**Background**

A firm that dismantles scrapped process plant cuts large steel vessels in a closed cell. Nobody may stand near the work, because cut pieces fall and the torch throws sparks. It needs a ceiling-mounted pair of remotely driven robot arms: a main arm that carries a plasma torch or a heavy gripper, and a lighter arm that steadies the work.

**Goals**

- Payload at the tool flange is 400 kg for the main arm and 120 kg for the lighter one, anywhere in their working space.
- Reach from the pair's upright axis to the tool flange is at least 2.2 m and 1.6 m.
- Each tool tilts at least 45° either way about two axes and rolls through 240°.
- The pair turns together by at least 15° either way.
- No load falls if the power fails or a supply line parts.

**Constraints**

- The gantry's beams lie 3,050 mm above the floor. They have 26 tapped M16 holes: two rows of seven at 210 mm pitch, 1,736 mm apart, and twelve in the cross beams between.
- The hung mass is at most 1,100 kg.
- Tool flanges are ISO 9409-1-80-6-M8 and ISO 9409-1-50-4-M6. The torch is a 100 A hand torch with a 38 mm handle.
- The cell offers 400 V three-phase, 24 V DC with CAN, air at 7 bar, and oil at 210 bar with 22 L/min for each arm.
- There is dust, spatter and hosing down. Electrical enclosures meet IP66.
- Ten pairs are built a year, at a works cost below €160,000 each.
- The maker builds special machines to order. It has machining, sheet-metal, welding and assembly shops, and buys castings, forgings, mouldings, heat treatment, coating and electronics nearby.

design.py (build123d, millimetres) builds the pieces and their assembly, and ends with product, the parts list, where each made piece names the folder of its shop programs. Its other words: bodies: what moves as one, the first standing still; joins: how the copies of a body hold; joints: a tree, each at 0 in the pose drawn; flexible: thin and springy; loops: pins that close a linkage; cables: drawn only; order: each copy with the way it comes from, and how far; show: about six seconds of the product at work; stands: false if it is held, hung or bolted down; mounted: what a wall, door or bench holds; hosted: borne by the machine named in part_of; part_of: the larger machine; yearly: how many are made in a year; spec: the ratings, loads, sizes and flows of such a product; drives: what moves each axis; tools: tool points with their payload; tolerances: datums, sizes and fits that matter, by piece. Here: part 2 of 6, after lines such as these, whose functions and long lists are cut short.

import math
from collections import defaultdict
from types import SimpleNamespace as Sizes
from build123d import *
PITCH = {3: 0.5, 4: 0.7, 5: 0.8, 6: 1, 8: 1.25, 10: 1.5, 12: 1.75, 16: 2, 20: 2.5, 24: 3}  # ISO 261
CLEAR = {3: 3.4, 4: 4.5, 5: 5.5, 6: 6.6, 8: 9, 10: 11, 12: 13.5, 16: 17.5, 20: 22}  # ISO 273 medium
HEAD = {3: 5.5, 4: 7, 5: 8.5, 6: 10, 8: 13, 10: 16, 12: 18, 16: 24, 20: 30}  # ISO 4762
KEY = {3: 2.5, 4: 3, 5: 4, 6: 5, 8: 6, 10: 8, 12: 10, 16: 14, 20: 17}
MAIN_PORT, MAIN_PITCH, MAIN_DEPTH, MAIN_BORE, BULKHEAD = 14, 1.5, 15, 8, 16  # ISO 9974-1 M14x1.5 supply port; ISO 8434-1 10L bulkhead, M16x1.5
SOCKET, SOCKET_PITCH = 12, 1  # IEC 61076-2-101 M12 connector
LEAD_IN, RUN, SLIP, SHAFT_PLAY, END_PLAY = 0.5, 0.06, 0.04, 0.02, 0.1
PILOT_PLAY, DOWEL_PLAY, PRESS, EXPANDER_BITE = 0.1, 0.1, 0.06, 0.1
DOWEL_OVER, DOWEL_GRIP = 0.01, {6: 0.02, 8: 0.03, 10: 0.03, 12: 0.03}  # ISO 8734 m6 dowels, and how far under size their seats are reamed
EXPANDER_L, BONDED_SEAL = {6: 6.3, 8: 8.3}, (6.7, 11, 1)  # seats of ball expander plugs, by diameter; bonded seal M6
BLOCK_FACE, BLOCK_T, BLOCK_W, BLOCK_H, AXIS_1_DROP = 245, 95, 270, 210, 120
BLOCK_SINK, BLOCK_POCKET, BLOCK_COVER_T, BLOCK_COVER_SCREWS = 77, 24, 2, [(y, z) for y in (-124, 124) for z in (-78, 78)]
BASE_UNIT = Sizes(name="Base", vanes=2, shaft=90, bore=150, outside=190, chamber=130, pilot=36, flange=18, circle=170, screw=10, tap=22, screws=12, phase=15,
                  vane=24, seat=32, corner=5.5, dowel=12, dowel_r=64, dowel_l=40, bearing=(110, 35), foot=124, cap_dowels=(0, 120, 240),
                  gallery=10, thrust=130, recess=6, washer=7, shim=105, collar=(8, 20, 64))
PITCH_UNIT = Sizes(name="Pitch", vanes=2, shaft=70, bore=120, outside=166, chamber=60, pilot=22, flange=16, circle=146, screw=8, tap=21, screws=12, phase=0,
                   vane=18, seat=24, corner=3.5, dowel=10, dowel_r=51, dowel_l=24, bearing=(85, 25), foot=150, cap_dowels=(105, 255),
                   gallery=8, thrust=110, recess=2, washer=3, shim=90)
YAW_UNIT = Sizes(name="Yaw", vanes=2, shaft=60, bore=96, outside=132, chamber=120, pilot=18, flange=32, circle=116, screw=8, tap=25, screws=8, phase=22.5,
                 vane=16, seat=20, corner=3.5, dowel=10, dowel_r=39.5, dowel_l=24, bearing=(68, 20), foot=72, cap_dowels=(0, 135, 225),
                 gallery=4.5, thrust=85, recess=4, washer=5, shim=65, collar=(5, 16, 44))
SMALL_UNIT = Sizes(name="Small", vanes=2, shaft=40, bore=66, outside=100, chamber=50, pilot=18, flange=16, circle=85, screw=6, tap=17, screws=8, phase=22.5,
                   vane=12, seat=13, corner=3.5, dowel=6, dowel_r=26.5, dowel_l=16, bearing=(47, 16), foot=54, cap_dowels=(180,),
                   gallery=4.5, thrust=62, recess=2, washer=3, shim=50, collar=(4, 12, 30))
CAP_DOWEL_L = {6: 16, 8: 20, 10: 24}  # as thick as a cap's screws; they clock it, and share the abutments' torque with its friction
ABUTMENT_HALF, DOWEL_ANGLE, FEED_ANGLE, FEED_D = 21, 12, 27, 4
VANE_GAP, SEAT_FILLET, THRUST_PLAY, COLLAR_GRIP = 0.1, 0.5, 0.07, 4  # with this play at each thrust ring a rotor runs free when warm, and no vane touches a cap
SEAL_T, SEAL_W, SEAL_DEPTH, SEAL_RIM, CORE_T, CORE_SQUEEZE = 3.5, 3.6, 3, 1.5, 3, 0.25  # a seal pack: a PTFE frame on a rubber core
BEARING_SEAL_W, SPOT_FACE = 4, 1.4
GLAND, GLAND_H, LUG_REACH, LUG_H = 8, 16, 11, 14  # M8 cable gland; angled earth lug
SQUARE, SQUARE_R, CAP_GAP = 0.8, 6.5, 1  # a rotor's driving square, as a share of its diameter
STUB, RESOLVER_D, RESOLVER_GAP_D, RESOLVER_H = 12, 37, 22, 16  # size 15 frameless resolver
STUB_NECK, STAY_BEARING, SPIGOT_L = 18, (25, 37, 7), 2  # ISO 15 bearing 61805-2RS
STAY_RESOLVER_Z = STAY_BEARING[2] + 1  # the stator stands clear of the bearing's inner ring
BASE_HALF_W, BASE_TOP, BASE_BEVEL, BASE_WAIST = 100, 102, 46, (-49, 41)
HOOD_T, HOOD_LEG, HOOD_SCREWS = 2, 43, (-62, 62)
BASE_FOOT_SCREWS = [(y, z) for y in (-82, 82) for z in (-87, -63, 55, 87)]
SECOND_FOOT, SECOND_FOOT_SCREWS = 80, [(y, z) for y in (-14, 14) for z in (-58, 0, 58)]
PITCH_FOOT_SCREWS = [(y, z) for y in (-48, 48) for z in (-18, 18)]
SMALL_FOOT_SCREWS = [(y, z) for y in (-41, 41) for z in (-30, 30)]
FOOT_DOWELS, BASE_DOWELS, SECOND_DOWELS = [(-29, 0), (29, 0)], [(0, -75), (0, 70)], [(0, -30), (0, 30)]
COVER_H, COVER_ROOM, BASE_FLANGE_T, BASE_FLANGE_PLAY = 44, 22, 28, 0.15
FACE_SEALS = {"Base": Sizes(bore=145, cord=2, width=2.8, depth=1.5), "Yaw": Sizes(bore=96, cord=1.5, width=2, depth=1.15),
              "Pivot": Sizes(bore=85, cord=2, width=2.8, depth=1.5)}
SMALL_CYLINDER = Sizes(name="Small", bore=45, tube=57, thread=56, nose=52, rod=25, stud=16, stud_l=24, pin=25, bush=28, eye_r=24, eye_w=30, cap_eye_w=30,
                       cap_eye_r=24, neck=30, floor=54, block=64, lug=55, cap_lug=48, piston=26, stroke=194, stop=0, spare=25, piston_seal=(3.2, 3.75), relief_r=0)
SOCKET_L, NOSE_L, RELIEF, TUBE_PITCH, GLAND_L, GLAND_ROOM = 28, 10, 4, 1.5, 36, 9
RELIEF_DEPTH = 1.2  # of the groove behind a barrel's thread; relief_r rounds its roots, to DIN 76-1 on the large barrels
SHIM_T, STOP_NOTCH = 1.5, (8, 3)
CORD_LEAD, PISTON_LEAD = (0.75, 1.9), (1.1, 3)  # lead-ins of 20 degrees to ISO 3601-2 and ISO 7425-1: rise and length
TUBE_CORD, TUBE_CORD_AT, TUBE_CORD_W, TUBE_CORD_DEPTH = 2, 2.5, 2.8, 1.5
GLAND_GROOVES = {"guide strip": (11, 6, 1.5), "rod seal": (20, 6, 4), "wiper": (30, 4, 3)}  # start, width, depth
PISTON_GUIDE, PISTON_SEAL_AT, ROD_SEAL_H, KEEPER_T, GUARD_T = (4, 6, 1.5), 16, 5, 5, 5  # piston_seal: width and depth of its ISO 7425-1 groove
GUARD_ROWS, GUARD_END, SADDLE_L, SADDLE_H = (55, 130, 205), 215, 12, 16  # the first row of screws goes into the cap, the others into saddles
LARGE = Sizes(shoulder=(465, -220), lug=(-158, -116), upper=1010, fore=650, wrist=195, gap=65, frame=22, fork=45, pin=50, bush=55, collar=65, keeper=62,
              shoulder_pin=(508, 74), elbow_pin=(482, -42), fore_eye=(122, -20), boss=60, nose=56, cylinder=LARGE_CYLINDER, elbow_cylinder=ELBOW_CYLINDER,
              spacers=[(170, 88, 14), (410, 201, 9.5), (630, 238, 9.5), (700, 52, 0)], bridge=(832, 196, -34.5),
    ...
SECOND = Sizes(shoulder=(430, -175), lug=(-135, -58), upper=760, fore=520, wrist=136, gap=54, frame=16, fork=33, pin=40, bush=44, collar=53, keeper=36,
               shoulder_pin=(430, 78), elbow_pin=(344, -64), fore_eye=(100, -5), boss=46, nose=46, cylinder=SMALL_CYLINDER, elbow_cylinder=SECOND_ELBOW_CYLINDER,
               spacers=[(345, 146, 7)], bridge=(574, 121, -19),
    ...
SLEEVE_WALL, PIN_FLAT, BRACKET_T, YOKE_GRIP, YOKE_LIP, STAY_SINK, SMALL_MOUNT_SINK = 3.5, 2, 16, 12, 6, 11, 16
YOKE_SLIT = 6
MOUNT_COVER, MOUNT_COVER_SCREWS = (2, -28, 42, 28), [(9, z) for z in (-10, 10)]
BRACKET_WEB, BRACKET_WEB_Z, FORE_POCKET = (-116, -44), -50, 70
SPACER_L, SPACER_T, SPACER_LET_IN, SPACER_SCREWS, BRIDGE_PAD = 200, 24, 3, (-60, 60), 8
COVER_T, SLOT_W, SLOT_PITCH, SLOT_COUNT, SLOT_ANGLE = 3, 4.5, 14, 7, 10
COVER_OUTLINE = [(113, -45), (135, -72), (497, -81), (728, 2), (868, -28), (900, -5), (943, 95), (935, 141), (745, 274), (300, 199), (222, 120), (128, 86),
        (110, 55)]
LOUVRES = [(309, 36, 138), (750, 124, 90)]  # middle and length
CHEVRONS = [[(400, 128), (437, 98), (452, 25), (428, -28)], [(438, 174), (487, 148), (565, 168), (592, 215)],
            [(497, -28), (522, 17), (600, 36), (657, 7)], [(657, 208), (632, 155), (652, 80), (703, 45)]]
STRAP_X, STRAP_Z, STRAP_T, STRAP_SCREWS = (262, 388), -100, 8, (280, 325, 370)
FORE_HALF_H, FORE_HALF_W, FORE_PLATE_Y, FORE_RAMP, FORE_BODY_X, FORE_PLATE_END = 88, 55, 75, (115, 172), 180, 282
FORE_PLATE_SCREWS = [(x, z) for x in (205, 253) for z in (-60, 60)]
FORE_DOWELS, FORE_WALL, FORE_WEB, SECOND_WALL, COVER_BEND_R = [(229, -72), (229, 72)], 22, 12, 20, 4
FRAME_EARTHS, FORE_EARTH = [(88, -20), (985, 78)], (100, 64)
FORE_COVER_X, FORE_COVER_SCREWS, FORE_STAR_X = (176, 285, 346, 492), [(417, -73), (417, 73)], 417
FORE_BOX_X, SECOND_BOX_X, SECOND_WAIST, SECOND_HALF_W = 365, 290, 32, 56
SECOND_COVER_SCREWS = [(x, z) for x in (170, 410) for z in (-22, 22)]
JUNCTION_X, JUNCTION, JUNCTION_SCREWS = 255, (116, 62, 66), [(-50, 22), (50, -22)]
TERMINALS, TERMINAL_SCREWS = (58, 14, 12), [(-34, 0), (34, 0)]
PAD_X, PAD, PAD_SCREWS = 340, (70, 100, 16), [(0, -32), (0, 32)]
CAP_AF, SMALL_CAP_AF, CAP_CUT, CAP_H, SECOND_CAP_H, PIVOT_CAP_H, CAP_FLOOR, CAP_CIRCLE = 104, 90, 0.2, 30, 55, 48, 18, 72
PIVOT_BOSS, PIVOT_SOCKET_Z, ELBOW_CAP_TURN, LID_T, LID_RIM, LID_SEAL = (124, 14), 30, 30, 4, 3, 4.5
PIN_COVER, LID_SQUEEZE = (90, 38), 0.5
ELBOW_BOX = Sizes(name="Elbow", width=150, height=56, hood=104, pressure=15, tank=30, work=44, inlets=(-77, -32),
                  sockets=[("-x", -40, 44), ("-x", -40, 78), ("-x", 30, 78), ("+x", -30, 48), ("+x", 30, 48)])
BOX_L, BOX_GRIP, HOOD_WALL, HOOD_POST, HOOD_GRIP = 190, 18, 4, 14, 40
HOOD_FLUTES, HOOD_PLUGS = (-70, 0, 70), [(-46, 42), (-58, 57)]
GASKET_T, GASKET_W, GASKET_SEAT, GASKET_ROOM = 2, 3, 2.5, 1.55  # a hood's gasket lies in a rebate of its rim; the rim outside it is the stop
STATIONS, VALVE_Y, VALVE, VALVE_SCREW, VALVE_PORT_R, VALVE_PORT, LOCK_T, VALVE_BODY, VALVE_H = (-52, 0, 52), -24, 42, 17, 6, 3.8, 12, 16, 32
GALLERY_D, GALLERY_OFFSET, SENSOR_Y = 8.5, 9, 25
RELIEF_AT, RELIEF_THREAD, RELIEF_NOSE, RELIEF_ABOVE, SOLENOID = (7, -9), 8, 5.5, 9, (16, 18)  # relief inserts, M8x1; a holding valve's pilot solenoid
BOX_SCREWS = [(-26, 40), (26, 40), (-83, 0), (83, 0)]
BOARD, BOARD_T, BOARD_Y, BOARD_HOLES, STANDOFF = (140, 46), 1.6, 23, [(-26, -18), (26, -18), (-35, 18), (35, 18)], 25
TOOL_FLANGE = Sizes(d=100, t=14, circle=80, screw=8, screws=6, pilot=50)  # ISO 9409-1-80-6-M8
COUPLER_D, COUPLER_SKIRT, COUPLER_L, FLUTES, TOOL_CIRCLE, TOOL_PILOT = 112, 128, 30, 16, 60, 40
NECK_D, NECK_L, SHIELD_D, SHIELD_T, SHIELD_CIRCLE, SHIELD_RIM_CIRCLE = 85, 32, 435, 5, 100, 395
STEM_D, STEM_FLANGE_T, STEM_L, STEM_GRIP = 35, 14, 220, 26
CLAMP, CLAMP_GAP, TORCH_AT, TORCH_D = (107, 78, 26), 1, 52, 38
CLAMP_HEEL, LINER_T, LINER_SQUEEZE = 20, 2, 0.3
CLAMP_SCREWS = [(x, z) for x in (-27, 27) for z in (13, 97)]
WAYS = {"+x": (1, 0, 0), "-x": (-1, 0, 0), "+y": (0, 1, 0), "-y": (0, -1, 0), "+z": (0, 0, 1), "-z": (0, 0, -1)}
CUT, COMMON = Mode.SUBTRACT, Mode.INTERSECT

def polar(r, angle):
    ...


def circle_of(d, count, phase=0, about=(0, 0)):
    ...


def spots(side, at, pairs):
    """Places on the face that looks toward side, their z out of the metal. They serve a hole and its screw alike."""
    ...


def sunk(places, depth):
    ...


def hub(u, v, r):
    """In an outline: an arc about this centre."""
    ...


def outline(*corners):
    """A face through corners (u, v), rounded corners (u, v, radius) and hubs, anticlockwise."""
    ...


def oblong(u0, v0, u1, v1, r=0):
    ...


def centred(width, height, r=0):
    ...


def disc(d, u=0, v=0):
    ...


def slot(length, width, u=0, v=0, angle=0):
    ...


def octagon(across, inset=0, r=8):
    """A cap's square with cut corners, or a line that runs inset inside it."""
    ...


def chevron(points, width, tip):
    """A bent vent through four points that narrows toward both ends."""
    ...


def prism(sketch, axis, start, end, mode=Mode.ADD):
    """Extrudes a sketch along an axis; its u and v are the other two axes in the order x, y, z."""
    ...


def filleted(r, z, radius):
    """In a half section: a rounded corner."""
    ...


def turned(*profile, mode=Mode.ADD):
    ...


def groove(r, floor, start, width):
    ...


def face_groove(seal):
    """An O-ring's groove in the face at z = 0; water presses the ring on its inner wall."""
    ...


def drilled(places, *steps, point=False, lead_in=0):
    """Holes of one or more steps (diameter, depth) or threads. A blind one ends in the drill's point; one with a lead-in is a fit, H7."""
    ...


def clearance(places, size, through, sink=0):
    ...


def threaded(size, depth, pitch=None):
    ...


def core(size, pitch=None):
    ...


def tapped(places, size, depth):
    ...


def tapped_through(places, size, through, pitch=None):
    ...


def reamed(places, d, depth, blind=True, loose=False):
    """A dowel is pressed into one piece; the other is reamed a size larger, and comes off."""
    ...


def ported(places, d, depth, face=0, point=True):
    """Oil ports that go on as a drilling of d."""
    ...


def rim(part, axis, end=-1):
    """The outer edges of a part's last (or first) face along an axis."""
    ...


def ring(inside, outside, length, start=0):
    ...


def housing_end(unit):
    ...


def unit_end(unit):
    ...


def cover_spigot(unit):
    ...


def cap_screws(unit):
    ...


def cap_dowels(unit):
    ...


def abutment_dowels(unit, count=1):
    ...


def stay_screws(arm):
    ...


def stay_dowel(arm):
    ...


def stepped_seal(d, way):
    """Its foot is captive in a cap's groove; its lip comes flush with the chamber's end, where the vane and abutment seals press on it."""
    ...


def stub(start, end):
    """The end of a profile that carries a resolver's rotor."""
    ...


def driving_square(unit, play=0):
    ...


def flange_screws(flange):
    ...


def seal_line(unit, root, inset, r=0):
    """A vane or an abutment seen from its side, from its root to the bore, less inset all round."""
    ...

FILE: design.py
def abutment(unit):
    """Parts the chambers; two dowels in each cap carry its whole load."""
    half = unit.chamber / 2 - VANE_GAP
    with BuildPart() as block:
        wedge = outline((0, 0), polar(unit.bore, -ABUTMENT_HALF), polar(unit.bore, ABUTMENT_HALF))
        prism((disc(unit.bore - 0.3) - disc(unit.shaft + 0.4)) & wedge, "z", -half, half)
        prism(centred(2 * unit.bore, 2 * unit.chamber) - seal_line(unit, unit.shaft / 2, SEAL_DEPTH), "y", -SEAL_W / 2, SEAL_W / 2, CUT)
        top, bottom = spots("+z", half, abutment_dowels(unit)), spots("-z", -half, abutment_dowels(unit))
        if unit.chamber > 2 * unit.dowel_l:
            reamed(top + bottom, unit.dowel, unit.dowel_l / 2, loose=True)
        else:
            reamed(top, unit.dowel, 2 * half, blind=False, loose=True)
    return block.part


def sliding_frame(unit, seat):
    """The seal of a vane that stands so deep in the rotor, or of an abutment. It is cut to the chamber's size, and stretched warm into its groove."""
    half, root, tip, r = unit.chamber / 2, unit.shaft / 2 - seat, (unit.bore - SLIP) / 2, SEAT_FILLET * bool(seat)
    with BuildPart() as seal:
        prism(outline((root, -half, r), (tip, -half), (tip, half), (root, half, r)) - seal_line(unit, root, SEAL_RIM, 1.6), "y", -SEAL_T / 2, SEAL_T / 2)
    return seal.part


def seal_core(unit, seat):
    """Lies under a sliding frame, and presses it outward."""
    root = unit.shaft / 2 - seat
    with BuildPart() as rubber:
        prism(seal_line(unit, root, SEAL_RIM - CORE_SQUEEZE, 1.6) - seal_line(unit, root, SEAL_DEPTH), "y", -CORE_T / 2, CORE_T / 2)
    return rubber.part


def cover_socket(unit):
    return spots("+z", COVER_H, [polar(unit.bore / 2 - 16, 220)])


def cover_dowel(unit):
    """It stands 5 out of the cover, in the free end of a dowel's hole in the cap."""
    return spots("-z", 0, cap_dowels(unit)[:1]), CAP_DOWEL_L[unit.screw] - 5


def sensor_cover(unit):
    """Closes a base actuator and holds its resolver; a spigot centres it in the cap."""
    room, spigot, seat, floor = unit.thrust / 2 + 1, (cover_spigot(unit) - RUN) / 2, RESOLVER_D / 2, COVER_ROOM + RESOLVER_H
    dowel_at, dowel_depth = cover_dowel(unit)
    with BuildPart() as cover:
        turned((room, 0.2 - SPIGOT_L, LEAD_IN), (spigot, 0.2 - SPIGOT_L, 0.3), (spigot, 0), (unit.outside / 2, 0, LEAD_IN), (unit.outside / 2, COVER_H, LEAD_IN),
               (0, COVER_H), (0, floor + 2), (seat - 2, floor + 2), (seat - 2, floor), (seat, floor), (seat, COVER_ROOM, LEAD_IN), (room, COVER_ROOM))
        clearance(spots("+z", COVER_H, cap_screws(unit)), unit.screw, COVER_H, unit.screw)
        reamed(dowel_at, unit.screw, dowel_depth)
        tapped_through(cover_socket(unit), SOCKET, COVER_H - COVER_ROOM, SOCKET_PITCH)
        face_groove(FACE_SEALS[unit.name])
    return cover.part


# ================================================================ cylinders
def barrel_length(c):
    return c.stroke + c.stop + c.piston


def rod_length(c):
    return c.stroke + c.stop + SHIM_T + GLAND_L + c.spare


def closed_length(c):
    return c.floor + c.piston + rod_length(c) + c.neck


def barrel_socket(c, end, way, shim=0):
    """The profile of the threaded socket that a barrel's end is screwed into, from its floor to its mouth."""
    steps = [(c.nose / 2, -shim), (c.nose / 2, NOSE_L - 1 - CORD_LEAD[1]), (c.nose / 2 + CORD_LEAD[0], NOSE_L - 1), (c.thread / 2 + 0.3, NOSE_L - 1),
             (c.thread / 2 + 0.3, NOSE_L - 1 + RELIEF), (c.thread / 2, NOSE_L - 1 + RELIEF), (c.thread / 2, SOCKET_L), (0, SOCKET_L)]
    return [(r, end + way * z) for r, z in steps]


def cap_port(c):
    """Gives its place, and the depth of its spot face, which only a round cap needs."""
    return (spots("+x", c.block / 2, [(0, (c.neck + c.floor) / 2)]), 2) if c.name == "Large" else (spots("+x", c.cap_lug, [(0, (c.neck + c.floor) / 2)]), 0)


def head_port(c):
    return spots("+x", c.lug, [(0, GLAND_ROOM - 3)])


def guard_screws(rows=GUARD_ROWS):
    return spots("-x", -SMALL_CYLINDER.block / 2, [(y, z) for y in (-26, 26) for z in rows])


def cylinder_cap(c):
    with BuildPart() as cap:
        section = disc(c.block) if c.name == "Large" else oblong(-c.block / 2, -c.block / 2, c.cap_lug, c.block / 2, 3)
        prism(outline(hub(0, 0, c.cap_eye_r), (c.cap_eye_r, c.neck), (-c.cap_eye_r, c.neck)), "y", -c.cap_eye_w / 2, c.cap_eye_w / 2)
        prism(section, "z", -c.cap_eye_r, c.neck, COMMON)
        prism(section, "z", c.neck, c.floor + SOCKET_L)
        turned((0, c.neck + 7), (12, c.neck + 7), (12, c.floor), *barrel_socket(c, c.floor, 1), mode=CUT)
        drilled(spots("+y", c.cap_eye_w / 2, [(0, 0)]), (c.bush, c.cap_eye_w), lead_in=LEAD_IN)
        port, face = cap_port(c)
        ported(port, 5, 46, face)
        if c.name == "Small":
            tapped(guard_screws(GUARD_ROWS[:1]), 4, 9)
    return cap.part


def cylinder_head(c):
    """z = 0 is the floor of the barrel's socket."""
    hole = (c.rod + 0.3) / 2
    grooves = [p for start, width, depth in GLAND_GROOVES.values() for p in groove(hole, c.rod / 2 + depth, start, width)]
    with BuildPart() as head:
        round_head = outline((c.lug, -14, 3), (c.lug, 14, 3), hub(0, 0, c.block / 2))
        prism(round_head if c.name == "Large" else oblong(-c.block / 2, -c.block / 2, c.lug, c.block / 2, 3), "z", -SOCKET_L - SHIM_T, GLAND_L)
        chamfer(rim(head, Axis.Z) + rim(head, Axis.Z, 0), 1.5)
        turned((0, GLAND_L), (hole, GLAND_L), *grooves[::-1], (hole, GLAND_ROOM), (hole + 5, GLAND_ROOM), (hole + 5, 0), *barrel_socket(c, -SHIM_T, -1, SHIM_T),
               mode=CUT)
        ported(head_port(c), 5, c.lug - hole - 4)
    return head.part


def barrel(c):
    length, nose = barrel_length(c), (c.nose - PILOT_PLAY) / 2
    end = [(c.bore / 2, PISTON_LEAD[1]), (c.bore / 2 + PISTON_LEAD[0], 0), (nose, 0, 0.3),
           *groove(nose, c.nose / 2 - TUBE_CORD_DEPTH, TUBE_CORD_AT, TUBE_CORD_W), (nose, NOSE_L + 1), (c.thread / 2, NOSE_L + 1, 1),
           (c.thread / 2, SOCKET_L - 1), *[filleted(c.thread / 2 - RELIEF_DEPTH, SOCKET_L - 1 + z, c.relief_r) for z in (0, RELIEF)],
           (c.tube / 2, SOCKET_L - 1 + RELIEF)]
    with BuildPart() as tube:
        turned(*end, *[(p[0], length - p[1], *p[2:]) for p in end[::-1]])
    return tube.part


def head_shim(c):
    """Ground to suit, 0.1 for each 24 degrees, so that the head comes tight with its port square to the pins."""
    return ring(c.rod + 14, c.nose - 0.6, SHIM_T)


def stop_tube(c):
    """Bonded on the rod behind the piston, it meets the head before the rod can reach the elbow's pin; oil passes it through two notches."""
    hole, r = (c.rod + PILOT_PLAY) / 2, c.bore / 2 - 2.5
    with BuildPart() as tube:
        turned((hole, 0, LEAD_IN), (r, 0, LEAD_IN), (r, c.stop, 0.3), (hole, c.stop, LEAD_IN))
        prism(centred(c.bore, STOP_NOTCH[0]), "z", c.stop - STOP_NOTCH[1], c.stop, CUT)
    return tube.part


def piston_rod(c):
    length = rod_length(c)
    with BuildPart() as rod:
        turned((0, 0), (c.rod / 2, 0, 1.5), (c.rod / 2, length, 1.5), (0, length))
        tapped(spots("-z", 0, [(0, 0)]) + spots("+z", length, [(0, 0)]), c.stud, c.stud_l + 5)
    return rod.part


def stud(c, start):
    """The end of a profile that is screwed into a piston rod."""
    root, relief = c.stud / 2 - 0.75 * PITCH[c.stud], 2 * PITCH[c.stud]
    return [(root, start), (root, start + relief), (c.stud / 2, start + relief), (c.stud / 2, start + c.stud_l, PITCH[c.stud] * 0.75), (0, start + c.stud_l)]


def piston(c):
    r = (c.bore - 0.3) / 2
    grooves = [p for start, width, depth in (PISTON_GUIDE, (PISTON_SEAL_AT, *c.piston_seal)) for p in groove(r, c.bore / 2 - depth, start, width)]
    with BuildPart() as part:
        turned((0, 0), (r, 0, 1), *grooves, (r, c.piston, 1), *stud(c, c.piston))
    return part.part


def rod_eye(c):
    """The pin lies along y at the origin."""
    with BuildPart() as eye:
        prism(outline(hub(0, 0, c.eye_r), (c.rod / 2 + 2, c.neck), (-c.rod / 2 - 2, c.neck)), "y", -c.eye_w / 2, c.eye_w / 2)
        turned((0, c.neck), *stud(c, c.neck))
        drilled(spots("+y", c.eye_w / 2, [(0, 0)]), (c.bush, c.eye_w), lead_in=LEAD_IN)
    return eye.part


def make_cylinder_guard():
    c = SMALL_CYLINDER
    with BuildPart() as guard:
        prism(outline((-20, c.neck - 4, 3), (20, c.neck - 4, 3), (32, c.neck, 3), (32, GUARD_END, 5), (-32, GUARD_END, 5), (-32, c.neck, 3)), "x", -c.block / 2 - GUARD_T,
                -c.block / 2)
        clearance(sunk(guard_screws(), -GUARD_T), 4, GUARD_T)
    return guard.part


def make_guard_saddle():
    """Props the guard on the barrel"""
    c = SMALL_CYLINDER
    with BuildPart() as saddle:
        prism(oblong(-c.block / 2, -c.block / 2, SADDLE_H - c.block / 2, c.block / 2, 1) - disc(c.tube + RUN), "z", -SADDLE_L / 2, SADDLE_L / 2)
        tapped(guard_screws([0]), 4, 9)
    return saddle.part


# ================================================================ pins
def bush_wall(arm):
    """ISO 3547-1: a wrapped bush's flange is as thick as its wall."""
    return (arm.bush - arm.pin) / 2


def fork_outside(arm):
    return arm.gap - bush_wall(arm) - END_PLAY


def frame_outside(arm):
    return arm.gap + arm.frame


def set_screw_rows(arm):
    return [(s * (arm.fork + arm.gap - bush_wall(arm)) / 2, 0) for s in (-1, 1)]


def pivot_pin(arm):
    """Locked in the inner fork by set screws on its flats; it turns the resolver."""
    r, end = (arm.pin - SLIP) / 2, frame_outside(arm) - bush_wall(arm) - 0.2
    seat = frame_outside(arm) + CAP_FLOOR - RESOLVER_H
    with BuildPart() as pin:
        turned((0, -end), (r, -end, 1), (r, end, 1), (STUB_NECK / 2, end), (STUB_NECK / 2, seat), *stub(seat, seat + RESOLVER_H))
        prism([oblong(-r, z - 6, r, z + 6) for z, _ in set_screw_rows(arm)], "x", arm.pin / 2 - PIN_FLAT, arm.pin, CUT)
    return pin.part


def frame_pin(arm):
    """Goes through both frames, between their covers: with these off it is pushed out, and the cylinder comes free."""
    r, end = (arm.cylinder.pin - SLIP) / 2, frame_outside(arm) - 0.3
    with BuildPart() as pin:
        turned((0, -end), (r, -end, 1), (r, end, 1), (0, end))
    return pin.part


def eye_pin(arm):
    r, end = (arm.cylinder.pin - SLIP) / 2, fork_outside(arm)
    with BuildPart() as pin:
        turned((0, -end - 0.3), (r, -end - 0.3, 1), (r, end), (arm.keeper / 2, end), (arm.keeper / 2, end + KEEPER_T, 1), (0, end + KEEPER_T))
        tapped(spots("-z", -end - 0.3, [(0, 0)]), 10, 23)
    return pin.part


def keeper(arm):
    with BuildPart() as part:
        turned((CLEAR[10] / 2, 0), (arm.keeper / 2, 0), (arm.keeper / 2, KEEPER_T, 1), (CLEAR[10] / 2, KEEPER_T))
    return part.part


def sleeve(c, eye_w, wall):
    """Keeps a cylinder's eye in the middle between two walls."""
    hole, length = c.pin / 2 + 0.15, wall - eye_w / 2 - 0.3
    with BuildPart() as part:
        turned((hole, 0, LEAD_IN), (c.pin / 2 + SLEEVE_WALL, 0, LEAD_IN), (c.pin / 2 + SLEEVE_WALL, length, LEAD_IN), (hole, length, LEAD_IN))
    return part.part


def fork_bores(arm, eye):
    """The seats of the pivot pin and of a cylinder's pin, through both cheeks."""
    drilled(spots("-y", -fork_outside(arm), [(0, 0)]), (arm.pin, 2 * arm.gap), lead_in=LEAD_IN)
    drilled(spots("-y", -fork_outside(arm), [eye]), (arm.cylinder.pin, 2 * arm.gap), lead_in=LEAD_IN)


# ================================================================ shoulder brackets and upper arms
def base_unit_x(unit):
    return BLOCK_FACE - BLOCK_POCKET + BASE_FLANGE_T + CAP_GAP + unit_end(unit)


def bracket_holes(arm, unit, holes):
    """A base housing's foot holes, measured from the shoulder."""
    return [(base_unit_x(unit) - arm.shoulder[0] + z, y) for y, z in holes]


def make_shoulder_bracket():
    arm, top, side = LARGE, -LARGE.shoulder[1] - BASE_UNIT.foot, fork_outside(LARGE)
    (back, _), (front, _) = bracket_holes(arm, BASE_UNIT, [(0, s * housing_end(BASE_UNIT)) for s in (-1, 1)])
    under = top - BRACKET_T
    with BuildPart() as bracket:
        prism(outline((back, top), (back, -62, 30), hub(*arm.lug, 47), (-84, -72, 14), (-22, -72, 20), hub(0, 0, arm.boss), (front, under - 8, 10), (front, top)),
                "y", -side, side)
        prism(oblong(back, under, front, top), "y", -BASE_HALF_W, BASE_HALF_W)
        prism(outline((-146, under + 1), (-146, under), (-136, under, 9.5), hub(-130, -60, 6), (-124, under, 9.5), (-114, under), (-114, under + 1)), "y",
                -side - 6, side + 6)  # rib
        prism(oblong(-250, -170, 70, BRACKET_WEB_Z), "y", -arm.fork, arm.fork, CUT)
        for start, end in ((BRACKET_WEB[1], 70), (-250, BRACKET_WEB[0])):
            prism(oblong(-arm.fork, -100, arm.fork, 60, 10), "x", start, end, CUT)
        fork_bores(arm, arm.lug)
        clearance(spots("-z", under, bracket_holes(arm, BASE_UNIT, BASE_FOOT_SCREWS)), 12, BRACKET_T)
        reamed(spots("+z", top, bracket_holes(arm, BASE_UNIT, BASE_DOWELS)), 10, 12, loose=True)
        drilled(spots("+x", arm.boss, set_screw_rows(arm)), (CLEAR[8], arm.boss - arm.pin / 2 - 20), threaded(8, arm.boss))
    return bracket.part


def make_second_bracket():
    arm, top, side = SECOND, -SECOND.shoulder[1] - SECOND_FOOT, fork_outside(SECOND)
    (back, _), (front, _) = bracket_holes(arm, YAW_UNIT, [(0, s * housing_end(YAW_UNIT)) for s in (-1, 1)])
    with BuildPart() as bracket:
        prism(outline((back, top), (back, 20, 30), hub(*arm.lug, 30), hub(0, 0, arm.boss), (front, 66, 20), (front, top)), "y", -side, side)
        prism(oblong(-arm.fork, -100, arm.fork, top - BRACKET_T, 10), "x", -200, 70, CUT)
        fork_bores(arm, arm.lug)
        clearance(spots("+z", top, bracket_holes(arm, YAW_UNIT, SECOND_FOOT_SCREWS)), 10, BRACKET_T)
        reamed(spots("+z", top, bracket_holes(arm, YAW_UNIT, SECOND_DOWELS)), 10, BRACKET_T, blind=False, loose=True)
        drilled(spots("+x", arm.boss, set_screw_rows(arm)), (CLEAR[8], arm.boss - arm.pin / 2 - 20), threaded(8, arm.boss))
    return bracket.part


def cap_holes(x=0, turn=0):
    return circle_of(CAP_CIRCLE, 4, 45 + turn, (x, 0))


def cap_dowel(x=0, turn=0):
    return circle_of(CAP_CIRCLE, 1, turn, (x, 0))


def spacer_holes(arm):
    return [(x + polar(r, angle)[0], z + polar(r, angle)[1]) for x, z, angle in arm.spacers + [arm.bridge] for r in SPACER_SCREWS]


def upper_arm_frame(arm, shape, pockets, screw, far):
    """The frame on the -y side, or its mirror image."""
    inside, outside = -arm.gap, -frame_outside(arm)
    with BuildPart() as frame:
        prism(shape, "y", outside, inside)
        chamfer(rim(frame, Axis.Y, 0), 2)
        prism(pockets, "y", outside, outside + arm.frame / 2, CUT)
        prism([slot(SPACER_L + 0.2, SPACER_T + 0.2, *place) for place in arm.spacers + [arm.bridge]], "y", inside - SPACER_LET_IN, inside, CUT)
        drilled(spots("+y", inside, [(0, 0), (arm.upper, 0)]), (arm.bush, arm.frame), lead_in=bush_wall(arm))  # clears the bend of the bush's flange
        drilled(spots("+y", inside, [arm.shoulder_pin, arm.elbow_pin]), (arm.cylinder.pin, arm.frame), lead_in=LEAD_IN)
        clearance(spots("-y", outside, spacer_holes(arm)), screw, arm.frame, screw + 0.5)
        tapped_through(spots("-y", outside, arm.cover_screws), 8, arm.frame)
        drilled(spots("-y", outside, cap_holes() + cap_holes(arm.upper, ELBOW_CAP_TURN)), threaded(5, 13.5), (core(5), arm.frame))
        if not far:
            reamed(spots("-y", outside, cap_dowel() + cap_dowel(arm.upper, ELBOW_CAP_TURN)), 6, 8, loose=True)
        if arm is LARGE and far:
            tapped_through(spots("-y", outside, FRAME_EARTHS), 6, arm.frame)
        if arm is SECOND:
            tapped(strap_screws()[:len(STRAP_SCREWS)], 6, 14)
        if far:
            mirror(about=Plane.XZ, mode=Mode.REPLACE)
    return frame.part


def large_frame(far):
    shape = outline(hub(0, 0, 66), (140, -77, 60), (498, -86, 60), (730, -6, 60), hub(LARGE.upper, 0, 62), (940, 144, 40), (745, 279, 50), (298, 204, 40),
            (220, 125, 40))
    return upper_arm_frame(LARGE, shape, [Pos(x, z) * Rot(0, 0, SLOT_ANGLE) * centred(length + 12, 96, 12) for x, z, length in LOUVRES], 10, far)


def second_frame(far):
    shape = outline(hub(0, 0, 62), (250, STRAP_Z, 30), (400, STRAP_Z, 30), hub(SECOND.upper, 0, 62), (690, 101, 30), (465, 179, 40), (150, 140, 40))
    return upper_arm_frame(SECOND, shape, [oblong(180, -20, 340, 90, 14), oblong(410, -55, 610, 35, 14)], 8, far)


def spacer(arm, bridge=False):
    """Let into both frames. The bridge has a pad for a valve box."""
    end, screw = arm.gap + SPACER_LET_IN, 10 if arm is LARGE else 8
    with BuildPart() as bar:
        prism(slot(SPACER_L, SPACER_T), "y", -end, end)
        if bridge:
            top = SPACER_T / 2 + BRIDGE_PAD
            prism(outline((-SPACER_L / 2, 0), (SPACER_L / 2, 0), (SPACER_L / 2, top, 2), (-SPACER_L / 2, top, 2)), "y", 0.5 - arm.gap, arm.gap - 0.5)
            tapped(spots("+z", top, BOX_SCREWS), 6, 15)
        holes = [(x, 0) for x in SPACER_SCREWS]
        tapped(spots("+y", end, holes) + spots("-y", -end, holes), screw, 2 * screw + 4)
    return bar.part


def make_upper_arm_cover():
    with BuildPart() as cover:
        prism(outline(*[(x, z, 20) for x, z in COVER_OUTLINE]), "y", 0, COVER_T)
        for x, z, length in LOUVRES:
            rows = [polar(SLOT_PITCH * (k - SLOT_COUNT // 2), 90 + SLOT_ANGLE) for k in range(SLOT_COUNT)]
            prism([slot(length, SLOT_W, x + u, z + v, SLOT_ANGLE) for u, v in rows], "y", 0, COVER_T, CUT)
        prism([chevron(points, 8, COVER_T) for points in CHEVRONS], "y", 0, COVER_T, CUT)
        clearance(spots("-y", 0, LARGE.cover_screws), 8, COVER_T)
    return cover.part


def make_second_upper_cover():
    with BuildPart() as cover:
        prism(outline(*[(x, z, 20) for x, z in ((80, -68), (250, -95), (400, -95), (685, -65), (685, 96), (465, 173), (152, 134), (80, 98))]), "y", 0, COVER_T)
        clearance(spots("-y", 0, SECOND.cover_screws), 8, COVER_T)
    return cover.part


def strap_screws():
    return spots("-z", STRAP_Z, [(x, s * (SECOND.gap + SECOND.frame / 2 - 1)) for s in (-1, 1) for x in STRAP_SCREWS])


def make_frame_strap():
    """Ties the second arm's frames together under its cylinders."""
    half = frame_outside(SECOND) + COVER_T
    with BuildPart() as strap:
        prism(outline((STRAP_X[0], -half, 4), (STRAP_X[1], -half, 4), (STRAP_X[1], half, 4), (STRAP_X[0], half, 4), (STRAP_X[0], 34, 4), (STRAP_X[0] + 50, 34, 6),
                      (STRAP_X[0] + 50, -34, 6), (STRAP_X[0], -34, 4)), "z", STRAP_Z - STRAP_T, STRAP_Z)
        clearance(sunk(strap_screws(), -STRAP_T), 6, STRAP_T)
    return strap.part


# ================================================================ forearms
def forearm_plate(far):
    arm, h, root = LARGE, FORE_HALF_H, -fork_outside(LARGE)
    with BuildPart() as plate:
        prism(outline(hub(0, 0, arm.nose), (92, -h, 60), (FORE_PLATE_END, -h, 2), (FORE_PLATE_END, h, 2), (92, h, 60)), "y", -FORE_PLATE_Y, -arm.fork)
        prism(outline((-80, -80), (FORE_RAMP[1], -80), (FORE_RAMP[1], -FORE_PLATE_Y), (FORE_RAMP[0], root), (-80, root)), "z", -h, h, CUT)
        prism(oblong(FORE_BODY_X, -h, FORE_PLATE_END, h), "y", -FORE_HALF_W, -arm.fork, CUT)
        prism(disc(arm.keeper + 3, *arm.fore_eye), "y", -FORE_PLATE_Y, root, CUT)
        fork_bores(arm, arm.fore_eye)
        clearance(spots("-y", -FORE_PLATE_Y, FORE_PLATE_SCREWS), 12, FORE_PLATE_Y - FORE_HALF_W)
        reamed(spots("-y", -FORE_PLATE_Y, FORE_DOWELS), 10, FORE_PLATE_Y - FORE_HALF_W, blind=False, loose=True)
        drilled(spots("-x", -arm.nose, set_screw_rows(arm)[:1]), (CLEAR[8], arm.nose - arm.pin / 2 - 20), threaded(8, arm.nose))
        if far:
            tapped_through(spots("-y", root, [FORE_EARTH]), 6, -root - arm.fork)
            mirror(about=Plane.XZ, mode=Mode.REPLACE)
    return plate.part


def make_forearm_body():
    end, h, w = LARGE.fore - PITCH_UNIT.foot, FORE_HALF_H, FORE_HALF_W
    with BuildPart() as body:
        prism(oblong(FORE_BODY_X, -h, end, h, 2), "y", -w, w)
        prism(centred(56, 116, 10), "x", FORE_BODY_X, FORE_BODY_X + FORE_POCKET, CUT)
        for side, y in (("-y", -w), ("+y", w)):
            prism(oblong(FORE_PLATE_END - 4, -66, end - FORE_WALL, 66, 8.5), "y", y, math.copysign(FORE_WEB / 2, y), CUT)
            tapped(spots(side, y, FORE_PLATE_SCREWS), 12, 19)
            tapped(spots(side, y, FORE_COVER_SCREWS), 8, 16)
            reamed(spots(side, y, FORE_DOWELS), 10, 12)
        clearance(spots("+x", end, [(y, z) for z, y in PITCH_FOOT_SCREWS]), 12, FORE_WALL)
        reamed(spots("+x", end, [(y, z) for z, y in FOOT_DOWELS]), 10, 12, loose=True)
        tapped(spots("+z", h, [(FORE_BOX_X + x, y) for x, y in BOX_SCREWS]), 6, 15)
    return body.part


FORE_STEP = math.degrees(math.atan2(FORE_PLATE_Y - FORE_HALF_W, FORE_COVER_X[2] - FORE_COVER_X[1]))


def forearm_star():
    """The four bent vents of a forearm cover, about their middle."""
    return [Rot(0, 0, 90 * k) * chevron([(56, -37), (35, -16), (35, 16), (56, 37)], 5, COVER_T) for k in range(4)]


def forearm_gills():
    """The six slanted vents in a forearm cover's step, about their middle."""
    return [slot(38, 3.5, x, s * 36, -s * 68) for s in (-1, 1) for x in (-10, 0, 10)]


def make_forearm_cover():
    (x0, x1, x2, x3), t = FORE_COVER_X, COVER_T
    high, low, shift, r = -FORE_PLATE_Y, -FORE_HALF_W, t * math.tan(math.radians(FORE_STEP / 2)), COVER_BEND_R
    with BuildPart() as cover:
        prism(outline((x0, high), (x0, high - t), (x1 + shift, high - t, r + t), (x2 + shift, low - t, r), (x3, low - t), (x3, low), (x2, low, r + t),
                (x1, high, r)),
              "z", -FORE_HALF_H, FORE_HALF_H)
        prism([Pos(FORE_STAR_X, 0) * vent for vent in forearm_star()], "y", low - t, low, CUT)
        step = Plane(((x1 + x2) / 2, (high + low) / 2, 0), x_dir=(*polar(1, FORE_STEP), 0), z_dir=(*polar(1, FORE_STEP - 90), 0))
        extrude([(step * gill).face() for gill in forearm_gills()], 2 * t, both=True, mode=CUT)
        clearance(spots("-y", high - t, FORE_PLATE_SCREWS), 12, t)
        clearance(spots("-y", low - t, FORE_COVER_SCREWS), 8, t)
    return cover.part


def make_second_forearm():
    arm, end, h, w = SECOND, SECOND.fore - SMALL_UNIT.foot, SECOND_WAIST, SECOND_HALF_W
    wall = end - SECOND_WALL
    with BuildPart() as body:
        prism(outline(hub(0, 0, arm.nose), (120, -arm.nose, 30), (160, -h, 30), (wall, -h), (wall, -52, 2), (end, -52, 2), (end, 52, 2), (wall, 52, 2), (wall, h),
                      (160, h, 30), (120, arm.nose, 30)), "y", -w, w)
        for side in (-1, 1):
            prism(oblong(-60, -60, 128, 60), "y", side * fork_outside(arm), side * w, CUT)
        prism(oblong(-70, -arm.fork, 178, arm.fork, 10), "z", -60, 60, CUT)
        prism(slot(210, 26, 305, 0), "y", -w, w, CUT)
        fork_bores(arm, arm.fore_eye)
        drilled(spots("-x", -arm.nose, set_screw_rows(arm)), (CLEAR[8], arm.nose - arm.pin / 2 - 20), threaded(8, arm.nose))
        clearance(spots("+x", end, [(y, z) for z, y in SMALL_FOOT_SCREWS]), 8, SECOND_WALL)
        reamed(spots("+x", end, [(y, z) for z, y in FOOT_DOWELS]), 10, 12, loose=True)
        tapped(spots("+z", h, [(SECOND_BOX_X + x, y) for x, y in BOX_SCREWS]) + spots("-z", -h, [(PAD_X + x, y) for x, y in PAD_SCREWS]), 6, 13)
        tapped(spots("+y", w, SECOND_COVER_SCREWS) + spots("-y", -w, SECOND_COVER_SCREWS), 5, 12)
        tapped(spots("-y", -w, [(JUNCTION_X + x, z) for x, z in JUNCTION_SCREWS]), 4, 10)
        tapped(spots("+y", w, [(arm.fore - x, z) for x, z in stay_screws(arm)]), 8, arm.stay_screw[2])
        reamed(spots("+y", w, [(arm.fore - x, z) for x, z in stay_dowel(arm)]), 6, 8, loose=True)
    return body.part


def make_second_forearm_cover():
    with BuildPart() as cover:
        prism(oblong(135, -SECOND_WAIST, 436, SECOND_WAIST, 6), "y", 0, COVER_T)
        clearance(spots("-y", 0, SECOND_COVER_SCREWS), 5, COVER_T)
        clearance(spots("-y", 0, [(JUNCTION_X + x, z) for x, z in JUNCTION_SCREWS]), 4, COVER_T)
        tapped_through(spots("-y", 0, [(JUNCTION_X + x, z) for x, z in TERMINAL_SCREWS]), 3, COVER_T)
    return cover.part


def junction_sockets():
    return spots("+y", JUNCTION[1] / 2, [(-20, 34), (20, 34)])


def junction_room(grown=0):
    return centred(JUNCTION[0] - 30 + 2 * grown, JUNCTION[1] - 2 * HOOD_WALL + 2 * grown, 9.5 + grown)

def make_junction_box():
    length, width, height = JUNCTION
    with BuildPart() as box:
        prism(centred(length, width, 6), "z", 0, height)
        chamfer(rim(box, Axis.Z), 2)
        prism(junction_room(), "z", 0, height - HOOD_WALL, CUT)
        prism(junction_room(GASKET_SEAT), "z", 0, GASKET_ROOM, CUT)
        clearance(spots("+z", height, JUNCTION_SCREWS), 4, height, height - HOOD_GRIP)
        tapped_through(junction_sockets(), SOCKET, HOOD_WALL, SOCKET_PITCH)
    return box.part


def make_stow_pad():
    with BuildPart() as pad:
        prism(centred(*PAD[:2], 4), "z", 0, PAD[2])
        chamfer(rim(pad, Axis.Z), 2)
        clearance(spots("+z", PAD[2], PAD_SCREWS), 6, PAD[2], 7)
    return pad.part


# ================================================================ wrists
def yoke_screws(half):
    count = 6 if half > 50 else 4
    return [(half - 11) * (2 * k / (count - 1) - 1) for k in range(count)]


def pinch_screw(size):
    """Of a yoke plate: its size and length, and the place of its head."""
    half, t = size
    screw, length, seat, inset = (10, 45, 18, 16) if t > 16 else (6, 30, 10, 12)
    return screw, length, spots("+y", seat, [(inset - half, t / 2)])


def yoke_plate(unit, arm, size, near):
    """Its slit hub is clamped on a rotor's square (z = 0 is its inner face). A groove keys it to the yoke's base, which begins at near."""
    (half, t), far = size, near + arm.yoke[1] - arm.yoke[0]
    screw, length, (head,) = pinch_screw(size)
    x, seat, z = head.position
    with BuildPart() as plate:
        prism(outline((far + YOKE_LIP, -half, 2), (far + YOKE_LIP, half, 2), hub(0, 0, half)), "z", 0, t)
        prism([driving_square(unit), oblong(-half, -YOKE_SLIT / 2, 0, YOKE_SLIT / 2)], "z", 0, t, CUT)
        chamfer(rim(plate, Axis.Z) + rim(plate, Axis.Z, 0), 2 * SEAT_FILLET)
        prism(oblong(near, -half, far + RUN, half), "z", 0, arm.rebate, CUT)
        clearance(spots("+y", half, [(x, z)]), screw, half, half - seat)
        drilled(spots("-y", -half, [(x, z)]), (screw + 2, half + seat - length), threaded(screw, half))
        clearance(spots("+z", t, [((near + far) / 2, y) for y in yoke_screws(half)]), 8, t, t - arm.rebate - YOKE_GRIP)
        drilled(spots("+z", t, cap_holes()), threaded(5, 14), *[(core(5), t)] * (t > 14))
    return plate.part


def yoke_base(arm, pitch, yaw):
    wide, high, mid = unit_end(pitch) + CAP_GAP + arm.rebate, unit_end(yaw) + CAP_GAP + arm.rebate, sum(arm.yoke) / 2
    with BuildPart() as base:
        prism(centred(2 * wide, 2 * high, 8), "x", *arm.yoke)
        across, along = ([(mid, v) for v in yoke_screws(size[0])] for size in (arm.cheek, arm.yoke_arm))
        tapped(spots("+y", wide, across) + spots("-y", -wide, across) + spots("+z", high, along) + spots("-z", -high, along), 8, 15)
    return base.part


def mount_floor(arm, roll):
    """How far the roll unit's rear face stands from the yaw unit's foot."""
    return arm.mount[0] - (roll.flange if arm is LARGE else 2)


def mount_gland(arm):
    x = RESOLVER_H / 2
    return spots("+y", arm.mount[1], [(x, 11)]) if arm is LARGE else spots("-z", -arm.mount[2], [(x, 0)])


def roll_mount(arm, yaw, roll, foot_screws, screw, sink):
    """Between the yaw unit's foot (x = 0) and the roll unit, whose resolver it holds."""
    (length, wide, high), floor = arm.mount, mount_floor(arm, roll)
    mouth = min(floor, RESOLVER_H + 1)
    with BuildPart() as mount:
        prism(centred(2 * wide, 2 * high, 6), "x", 0, length)
        drilled(spots("+x", length, [(0, 0)]), (roll.outside + 0.2, length - floor))
        if mouth < floor:
            drilled(spots("+x", floor, [(0, 0)]), (roll.thrust + 8, floor - mouth))  # room for the thrust collar
        drilled(spots("+x", mouth, [(0, 0)]), (RESOLVER_D, mouth - 1), (RESOLVER_D - 4, mouth), lead_in=LEAD_IN)
        tapped_through(spots("+x", floor, cap_screws(roll)), roll.screw, floor)
        clearance(spots("+x", length, foot_screws), screw, length, sink)
        reamed(spots("-x", 0, FOOT_DOWELS), 10, mouth, blind=False, loose=True)
        tapped(spots("+z", high, [(x - yaw.foot, y) for x, y in stay_screws(arm)]), 8, arm.stay_screw[2])
        reamed(spots("+z", high, [(x - yaw.foot, y) for x, y in stay_dowel(arm)]), 6, 8, loose=True)
        if arm is LARGE:
            tapped(spots("-y", -wide, MOUNT_COVER_SCREWS), 3, 6)
        drilled(mount_gland(arm), threaded(GLAND, 8), (core(GLAND), (wide if arm is LARGE else high) - 10))
    return mount.part


def make_mount_cover():
    """Guards the roll mount's side, where its wall is thinnest."""
    with BuildPart() as cover:
        prism(oblong(*MOUNT_COVER, 2), "y", -HOOD_T, 0)
        clearance(spots("-y", -HOOD_T, MOUNT_COVER_SCREWS), 3, HOOD_T)
    return cover.part


def stay_gland(arm):
    return spots("+y", arm.stay[0] / 2, [(6, STAY_RESOLVER_Z + RESOLVER_H + 1)])


def sensor_stay(arm):
    """Reaches over a yoke plate and holds the resolver's stator still; a sealed bearing, bonded in, centres it and shuts it. z = 0 is the underside of its arm."""
    width, near, far, drop, t = arm.stay
    with BuildPart() as stay:
        prism(outline((far, -width / 2, 3), (far, width / 2, 3), hub(0, 0, width / 2)), "z", -drop, t)
        chamfer(rim(stay, Axis.Z), 2)
        prism(oblong(-width, -width, near, width), "z", -drop, 0, CUT)
        drilled(spots("-z", 0, [(0, 0)]), (RESOLVER_D + SLIP, STAY_RESOLVER_Z + RESOLVER_H), (RESOLVER_D - 4, t - 4), lead_in=LEAD_IN)
        reamed(spots("-z", -drop, stay_dowel(arm)), 6, 8)
        drilled(stay_gland(arm), threaded(GLAND, 8), (core(GLAND), width / 2 - 12))
        clearance(spots("+z", t, stay_screws(arm)), 8, t + drop, STAY_SINK)
    return stay.part


def joint_cap(across, height, arm=None):
    """Covers a rotor's end, or holds the resolver of an arm's pivot, centred by a spigot in the seat of the bush. Its screws lie under the lid."""
    spigot = bush_wall(arm) - 0.3 if arm else 0
    with BuildPart() as cap:
        prism(octagon(across), "z", 0, height)
        chamfer(rim(cap, Axis.Z), 1)
        if arm:
            prism(disc(PIVOT_BOSS[0]), "z", 0, PIVOT_BOSS[1])
            prism(disc(arm.bush - RUN), "z", -spigot, 0)
            chamfer(rim(cap, Axis.Z, 0), 0.3)
            reamed(spots("-z", 0, cap_dowel()), 6, 8)
            tapped_through(spots("+x", across / 2, [(0, PIVOT_SOCKET_Z)]), SOCKET, 10, SOCKET_PITCH)
            face_groove(FACE_SEALS["Pivot"])
        prism(octagon(across, LID_RIM), "z", height - LID_T, height, CUT)
        prism(octagon(across, 10), "z", CAP_FLOOR, height, CUT)
        drilled(spots("+z", CAP_FLOOR, [(0, 0)]), (RESOLVER_D, RESOLVER_H), (RESOLVER_D - 4, CAP_FLOOR + spigot), lead_in=LEAD_IN)
        clearance(spots("+z", CAP_FLOOR, cap_holes()), 5, CAP_FLOOR)
    return cap.part


def cap_lid(across):
    with BuildPart() as lid:
        prism(octagon(across, LID_RIM + LID_SEAL, 8 - LID_SEAL), "z", 0, LID_T)
    return lid.part


def lid_seal(across):
    """Squeezed between a lid's edge and its cap: it holds the lid and keeps water out."""
    outer, inner = (octagon(across, LID_RIM + inset, 8 - inset) for inset in (-LID_SQUEEZE, LID_SEAL + LID_SQUEEZE))
    with BuildPart() as seal:
        prism(outer - inner, "z", 0, LID_T)
    return seal.part


def make_pin_cover():
    d, height = PIN_COVER
    with BuildPart() as cover:
        turned((18, 0, LEAD_IN), (d / 2, 0, LEAD_IN), (d / 2, height, 3), (0, height), (0, height - 5), (18, height - 5))
        clearance(spots("+z", height, cap_holes()), 5, height, height - CAP_FLOOR)
    return cover.part


# ================================================================ valve boxes
def valve_screws(x=0, y=0):
    return [(x + u, y + v) for u in (-VALVE_SCREW, VALVE_SCREW) for v in (-VALVE_SCREW, VALVE_SCREW)]


def hood_holes(box):
    return [(u * (BOX_L - HOOD_POST) / 2, v * (box.width - HOOD_POST) / 2) for u in (-1, 1) for v in (-1, 1)]


def gallery_ports(box, side):
    """Pressure and return, at one end of a manifold."""
    rows = [(VALVE_Y - GALLERY_OFFSET, box.height - box.pressure), (VALVE_Y + GALLERY_OFFSET, box.height - box.tank)]
    return spots(side, WAYS[side][0] * BOX_L / 2, rows)


def inlet_ports(box):
    return spots("-y", -box.width / 2, [(x, box.height - depth) for x, depth in zip(box.inlets, (box.pressure, box.tank))])


def work_lines():
    return [x + s * GALLERY_OFFSET for x in STATIONS for s in (-1, 1)]


def work_ports(box):
    """A and B of the three valves. The elbow box's first lies beside its inlets."""
    rows = [(x, box.height - box.work) for x in work_lines()]
    near = len(box.inlets) // 2
    return spots("-y", -box.width / 2, rows[:near]) + spots("+y", box.width / 2, rows[near:])


def hood_sockets(box):
    return [spots(side, WAYS[side][0] * BOX_L / 2 + WAYS[side][1] * box.width / 2, [(u, z)])[0] for side, u, z in box.sockets]


def relief_seats():
    """Under the holding valves. Each opens into the return gallery at its side, and into a work line at its foot."""
    return [(x + s * RELIEF_AT[0], RELIEF_AT[1]) for x in STATIONS for s in (-1, 1)]


def manifold(box):
    top = box.height
    with BuildPart() as block:
        prism(centred(BOX_L, box.width, 4), "z", 0, top)
        ported(gallery_ports(box, "+x") + gallery_ports(box, "-x"), GALLERY_D, BOX_L / 2, point=False)
        for port, s in zip(inlet_ports(box), (-1, 1)):
            drilled([port], threaded(MAIN_PORT, MAIN_DEPTH, MAIN_PITCH), (MAIN_PORT - MAIN_PITCH, MAIN_DEPTH + 3),
                    (MAIN_BORE, box.width / 2 + VALVE_Y + s * GALLERY_OFFSET), point=True)
        for port in work_ports(box):
            ported([port], GALLERY_D, max(abs(port.position.Y - y) for y in (VALVE_Y, SENSOR_Y)) + 0.5)  # under both the valve and the sensor
        well = box.tank - RELIEF_ABOVE
        drilled(spots("+z", top, relief_seats()), *[(RELIEF_THREAD + 0.5, well)] * bool(well), threaded(RELIEF_THREAD, well + 7, 1),
                (RELIEF_THREAD - 1, box.tank + 4.5), (RELIEF_NOSE, box.work - 1), point=True)
        for (u, v), depth in (((0, -1), box.pressure), ((0, 1), box.tank), ((-1, 0), box.work), ((1, 0), box.work)):
            drilled(spots("+z", top, [(x + u * VALVE_PORT_R, VALVE_Y + v * VALVE_PORT_R) for x in STATIONS]), (VALVE_PORT, depth), point=True)
        drilled(spots("+z", top, [(x, SENSOR_Y) for x in work_lines()]), threaded(8, 10), (core(8), box.work - 1), point=True)
        tapped(spots("+z", top, [p for x in STATIONS for p in valve_screws(x, VALVE_Y)] + hood_holes(box)), 4, 11)
        tapped(spots("+z", top, [(x, BOARD_Y + y) for x, y in BOARD_HOLES]), 3, 7)
        drilled(spots("+z", top, BOX_SCREWS), (BONDED_SEAL[1] + 1, top - BOX_GRIP), (CLEAR[6], top))
    return block.part


def hood_room(box, grown=0):
    """A hood's inside, round the posts of its screws."""
    x, y, px, py = (size / 2 - wall + grown for wall in (HOOD_WALL, HOOD_POST) for size in (BOX_L, box.width))
    r = 9.5
    half = [(x, -py, r), (x, py, r), (px, py), (px, y, r), (-px, y, r), (-px, py)]
    return outline(*half, *[(-p[0], -p[1], *p[2:]) for p in half])


def gasket(room, *box):
    outer = GASKET_SEAT - 0.3
    with BuildPart() as frame:
        prism(room(*box, outer) - room(*box, outer - GASKET_W), "z", 0, GASKET_T)
    return frame.part


def hood(box):
    with BuildPart() as shell:
        prism(centred(BOX_L, box.width, 4), "z", 0, box.hood)
        chamfer(rim(shell, Axis.Z), 2)
        prism(hood_room(box), "z", 0, box.hood - HOOD_WALL, CUT)
        prism(hood_room(box, GASKET_SEAT), "z", 0, GASKET_ROOM, CUT)
        clearance(spots("+z", box.hood, hood_holes(box)), 4, box.hood, box.hood - HOOD_GRIP - 1)
        tapped_through(hood_sockets(box), SOCKET, 2 * HOOD_WALL, SOCKET_PITCH)
        if box is ELBOW_BOX:
            for side in (-1, 1):
                prism([slot(74, 9, u, 44, 90) for u in HOOD_FLUTES], "y", side * box.width / 2, side * (box.width / 2 - 1.5), CUT)
            tapped_through(spots("-y", -box.width / 2, HOOD_PLUGS), 3, HOOD_WALL)  # for the leak test, closed by screws
    return shell.part


def make_controller_board():
    with BuildPart() as board:
        prism(centred(*BOARD), "z", 0, BOARD_T)
        drilled(spots("+z", BOARD_T, BOARD_HOLES), (3.2, BOARD_T))
    return board.part


# ================================================================ tool
def make_tool_coupler():
    flange, skirt = TOOL_FLANGE, 1 - TOOL_FLANGE.t
    with BuildPart() as coupler:
        turned((0, -4), ((flange.pilot - SLIP) / 2, -4, LEAD_IN), ((flange.pilot - SLIP) / 2, 0), (flange.d / 2 + 0.5, 0), (flange.d / 2 + 0.5, skirt),
                (COUPLER_SKIRT / 2, skirt),
               (COUPLER_SKIRT / 2, 0), (COUPLER_D / 2, 0), (COUPLER_D / 2, COUPLER_L), (0, COUPLER_L))
        prism([disc(13, *p) for p in circle_of(COUPLER_D + 6, FLUTES)], "z", 6, COUPLER_L, CUT)
        drilled(spots("+z", COUPLER_L, [(0, 0)]), (TOOL_PILOT, 5), lead_in=LEAD_IN)
        clearance(spots("+z", COUPLER_L, flange_screws(flange)), 8, COUPLER_L, 12)
        tapped(spots("+z", COUPLER_L, circle_of(TOOL_CIRCLE, 6)), 8, 17)
        reamed(spots("-z", 0, [(flange.circle / 2, 0)]), 8, 10)
    return coupler.part


def make_tool_neck():
    pilot = (TOOL_PILOT - SLIP) / 2
    with BuildPart() as neck:
        turned((14, -4), (pilot, -4, LEAD_IN), (pilot, 0), (COUPLER_D / 2, 0, LEAD_IN), (COUPLER_D / 2, 10, 1), (NECK_D / 2, 10, 1), (NECK_D / 2, NECK_L, LEAD_IN),
               (TOOL_PILOT / 2, NECK_L, LEAD_IN), (TOOL_PILOT / 2, NECK_L - 5), (14, NECK_L - 5))
        clearance(spots("+z", NECK_L, circle_of(TOOL_CIRCLE, 6)), 8, NECK_L)
    return neck.part


def make_shield():
    with BuildPart() as shield:
        prism(disc(SHIELD_D) - disc(NECK_D + 1), "z", 0, SHIELD_T)
        drilled(spots("+z", SHIELD_T, circle_of(SHIELD_CIRCLE, 4, 45)), (6, SHIELD_T))
        drilled(spots("+z", SHIELD_T, circle_of(SHIELD_RIM_CIRCLE, 2)), (12, SHIELD_T))
    return shield.part


def make_tool_stem():
    pilot = (TOOL_PILOT - SLIP) / 2
    with BuildPart() as stem:
        turned((0, -4), (pilot, -4, LEAD_IN), (pilot, 0), (COUPLER_D / 2, 0, LEAD_IN), (COUPLER_D / 2, STEM_FLANGE_T, 1), (STEM_D / 2, STEM_FLANGE_T, 3),
                (STEM_D / 2, STEM_L, 1), (0, STEM_L))
        clearance(spots("+z", STEM_FLANGE_T, circle_of(TOOL_CIRCLE, 6)), 8, STEM_FLANGE_T)
        tapped_through(spots("-z", 0, circle_of(SHIELD_CIRCLE, 4, 45)), 5, STEM_FLANGE_T)
        reamed(spots("-y", -STEM_D / 2, [(0, STEM_L - STEM_GRIP / 2)]), 8, 12, loose=True)
    return stem.part


def clamp_half(base):
    """Two halves meet at their heels and squeeze the stem (along z), which a dowel keys. The torch (along x) lies between them in a rubber sleeve."""
    length, width, thick = CLAMP
    with BuildPart() as half:
        prism(oblong(-width / 2, 0, width / 2, length, 2), "y", CLAMP_GAP / 2, thick)
        prism(oblong(-width / 2, length - CLAMP_HEEL, width / 2, length, 2), "y", 0, CLAMP_GAP / 2)
        chamfer(rim(half, Axis.Y), 1)
        prism(disc(STEM_D), "z", 0, STEM_GRIP, CUT)
        prism(disc(TORCH_D + 2 * (LINER_T - LINER_SQUEEZE), 0, TORCH_AT), "x", -width / 2, width / 2, CUT)
        if base:
            tapped_through(spots("+y", thick, CLAMP_SCREWS), 6, thick)
            reamed(spots("+y", thick, [(0, STEM_GRIP / 2)]), 8, thick - STEM_D / 2 + 1, blind=False)
        else:
            clearance(spots("+y", thick, CLAMP_SCREWS), 6, thick, 6)
    return half.part


# ================================================================ bought parts
def hexagon(across):
    return outline(*circle_of(across / math.cos(math.pi / 6), 6))


def cap_screw(d, length):
    with BuildPart() as screw:
        turned((0, -length), (d / 2, -length, min(0.12 * d, 0.6)), (d / 2, 0), (HEAD[d] / 2, 0), (HEAD[d] / 2, d, d / 10), (0, d))
        prism(hexagon(KEY[d]), "z", 0.45 * d, d, CUT)
    return screw.part


def button_screw(d, length):
    r, top = {5: 4.75, 8: 7}[d], 0.55 * d
    with BuildPart() as screw:
        turned((0, -length), (d / 2, -length, 0.6), (d / 2, 0), (r, 0), (r, 0.15 * top), (0.9 * r, 0.4 * top), (0.4 * r, top), (0, top))
        prism(hexagon(KEY[d] - 1), "z", 0.4 * top, top, CUT)
    return screw.part


def set_screw(d, length):
    with BuildPart() as screw:
        turned((0, -length), (d / 2, -length, 0.6), (d / 2, 0), (0, 0))
        prism(hexagon(d / 2), "z", -0.4 * min(length, d), 0, CUT)
    return screw.part


def dowel(d, length):
    r = (d + DOWEL_OVER) / 2
    with BuildPart() as pin:
        turned((0, 0), (r, 0, LEAD_IN), (r, length, LEAD_IN), (0, length))
    return pin.part


def expander(d):
    """As set: its ball has been pressed in, and has spread the sleeve."""
    r, length = (d + EXPANDER_BITE) / 2, EXPANDER_L[d]
    with BuildPart() as plug:
        turned((0, -length), (r, -length, LEAD_IN), (r, 0), (0.35 * d, 0), (0.35 * d, -1.2), (0, -0.4))
    return plug.part


def o_ring(bore, cord):
    with BuildPart() as part:
        Torus((bore + cord) / 2, cord / 2)
    return part.part


def needle_cup(unit):
    (outside, width), lip = unit.bearing, unit.shaft / 2 + 0.6
    race = (unit.shaft + 2 * outside) / 6
    with BuildPart() as cup:
        turned((lip, 0), (outside / 2, 0, LEAD_IN), (outside / 2, width, LEAD_IN), (lip, width), *groove(lip, race, width - 1.5, 3 - width))
    return cup.part


def needle_cage(unit):
    outside, width = unit.bearing
    return ring(unit.shaft - SHAFT_PLAY, (unit.shaft + 2 * outside) / 3 - SLIP, width - 3.2, 1.6)


def pivot_bush(arm):
    outside, wall = (arm.bush + PRESS) / 2, bush_wall(arm)
    with BuildPart() as bush:
        turned(filleted(arm.pin / 2, wall, wall), (arm.pin / 2, wall - arm.frame), (outside, wall - arm.frame, LEAD_IN), filleted(outside, 0, wall - 0.5),
               (arm.collar / 2, 0), (arm.collar / 2, wall))
    return bush.part


def eye_bush(c):
    """A wrapped bush as fitted: it is sold oversize, and takes its size from the H7 bore."""
    inside, outside, length = c.pin / 2, c.bush / 2, c.eye_w
    lead, edge, joint = math.tan(math.radians(20)), 0.2 * (outside - inside), 0.1 + 0.008 * c.bush
    with BuildPart() as bush:
        turned((inside, 0, edge), (outside - lead, 0), (outside, 1), (outside, length - 1), (outside - lead, length), (inside, length, edge))
        prism(oblong(-joint / 2, -c.bush, joint / 2, 0), "z", 0, length, CUT)
    return bush.part


def rotary_seal(unit):
    return stepped_seal(unit.shaft, 1)


def corner_seal(unit):
    return stepped_seal(unit.bore, -1)


def bearing_seal(unit):
    """Keeps the needles' grease in, and dust and water out."""
    shaft, outside, w = unit.shaft / 2, unit.bearing[0] / 2, BEARING_SEAL_W
    with BuildPart() as seal:
        turned((shaft + 1.5, 0), (outside, 0), (outside, w), (shaft - 0.4, w), (shaft - 0.4, w - 1), (shaft + 1.5, w - 2))
    return seal.part


def guide_strip(inside, outside, start, width):
    with BuildPart() as strip:
        add(ring(inside, outside, width - 0.2, start + 0.1))
        prism(oblong(0, -1.5, outside, 1.5), "z", start, start + width, CUT)
    return strip.part


def rod_guide(c):
    start, width, depth = GLAND_GROOVES["guide strip"]
    return guide_strip(c.rod + SLIP, c.rod + 2 * depth, start, width)


def piston_guide(c):
    start, width, depth = PISTON_GUIDE
    return guide_strip(c.bore - 2 * depth, c.bore - SLIP, start, width)
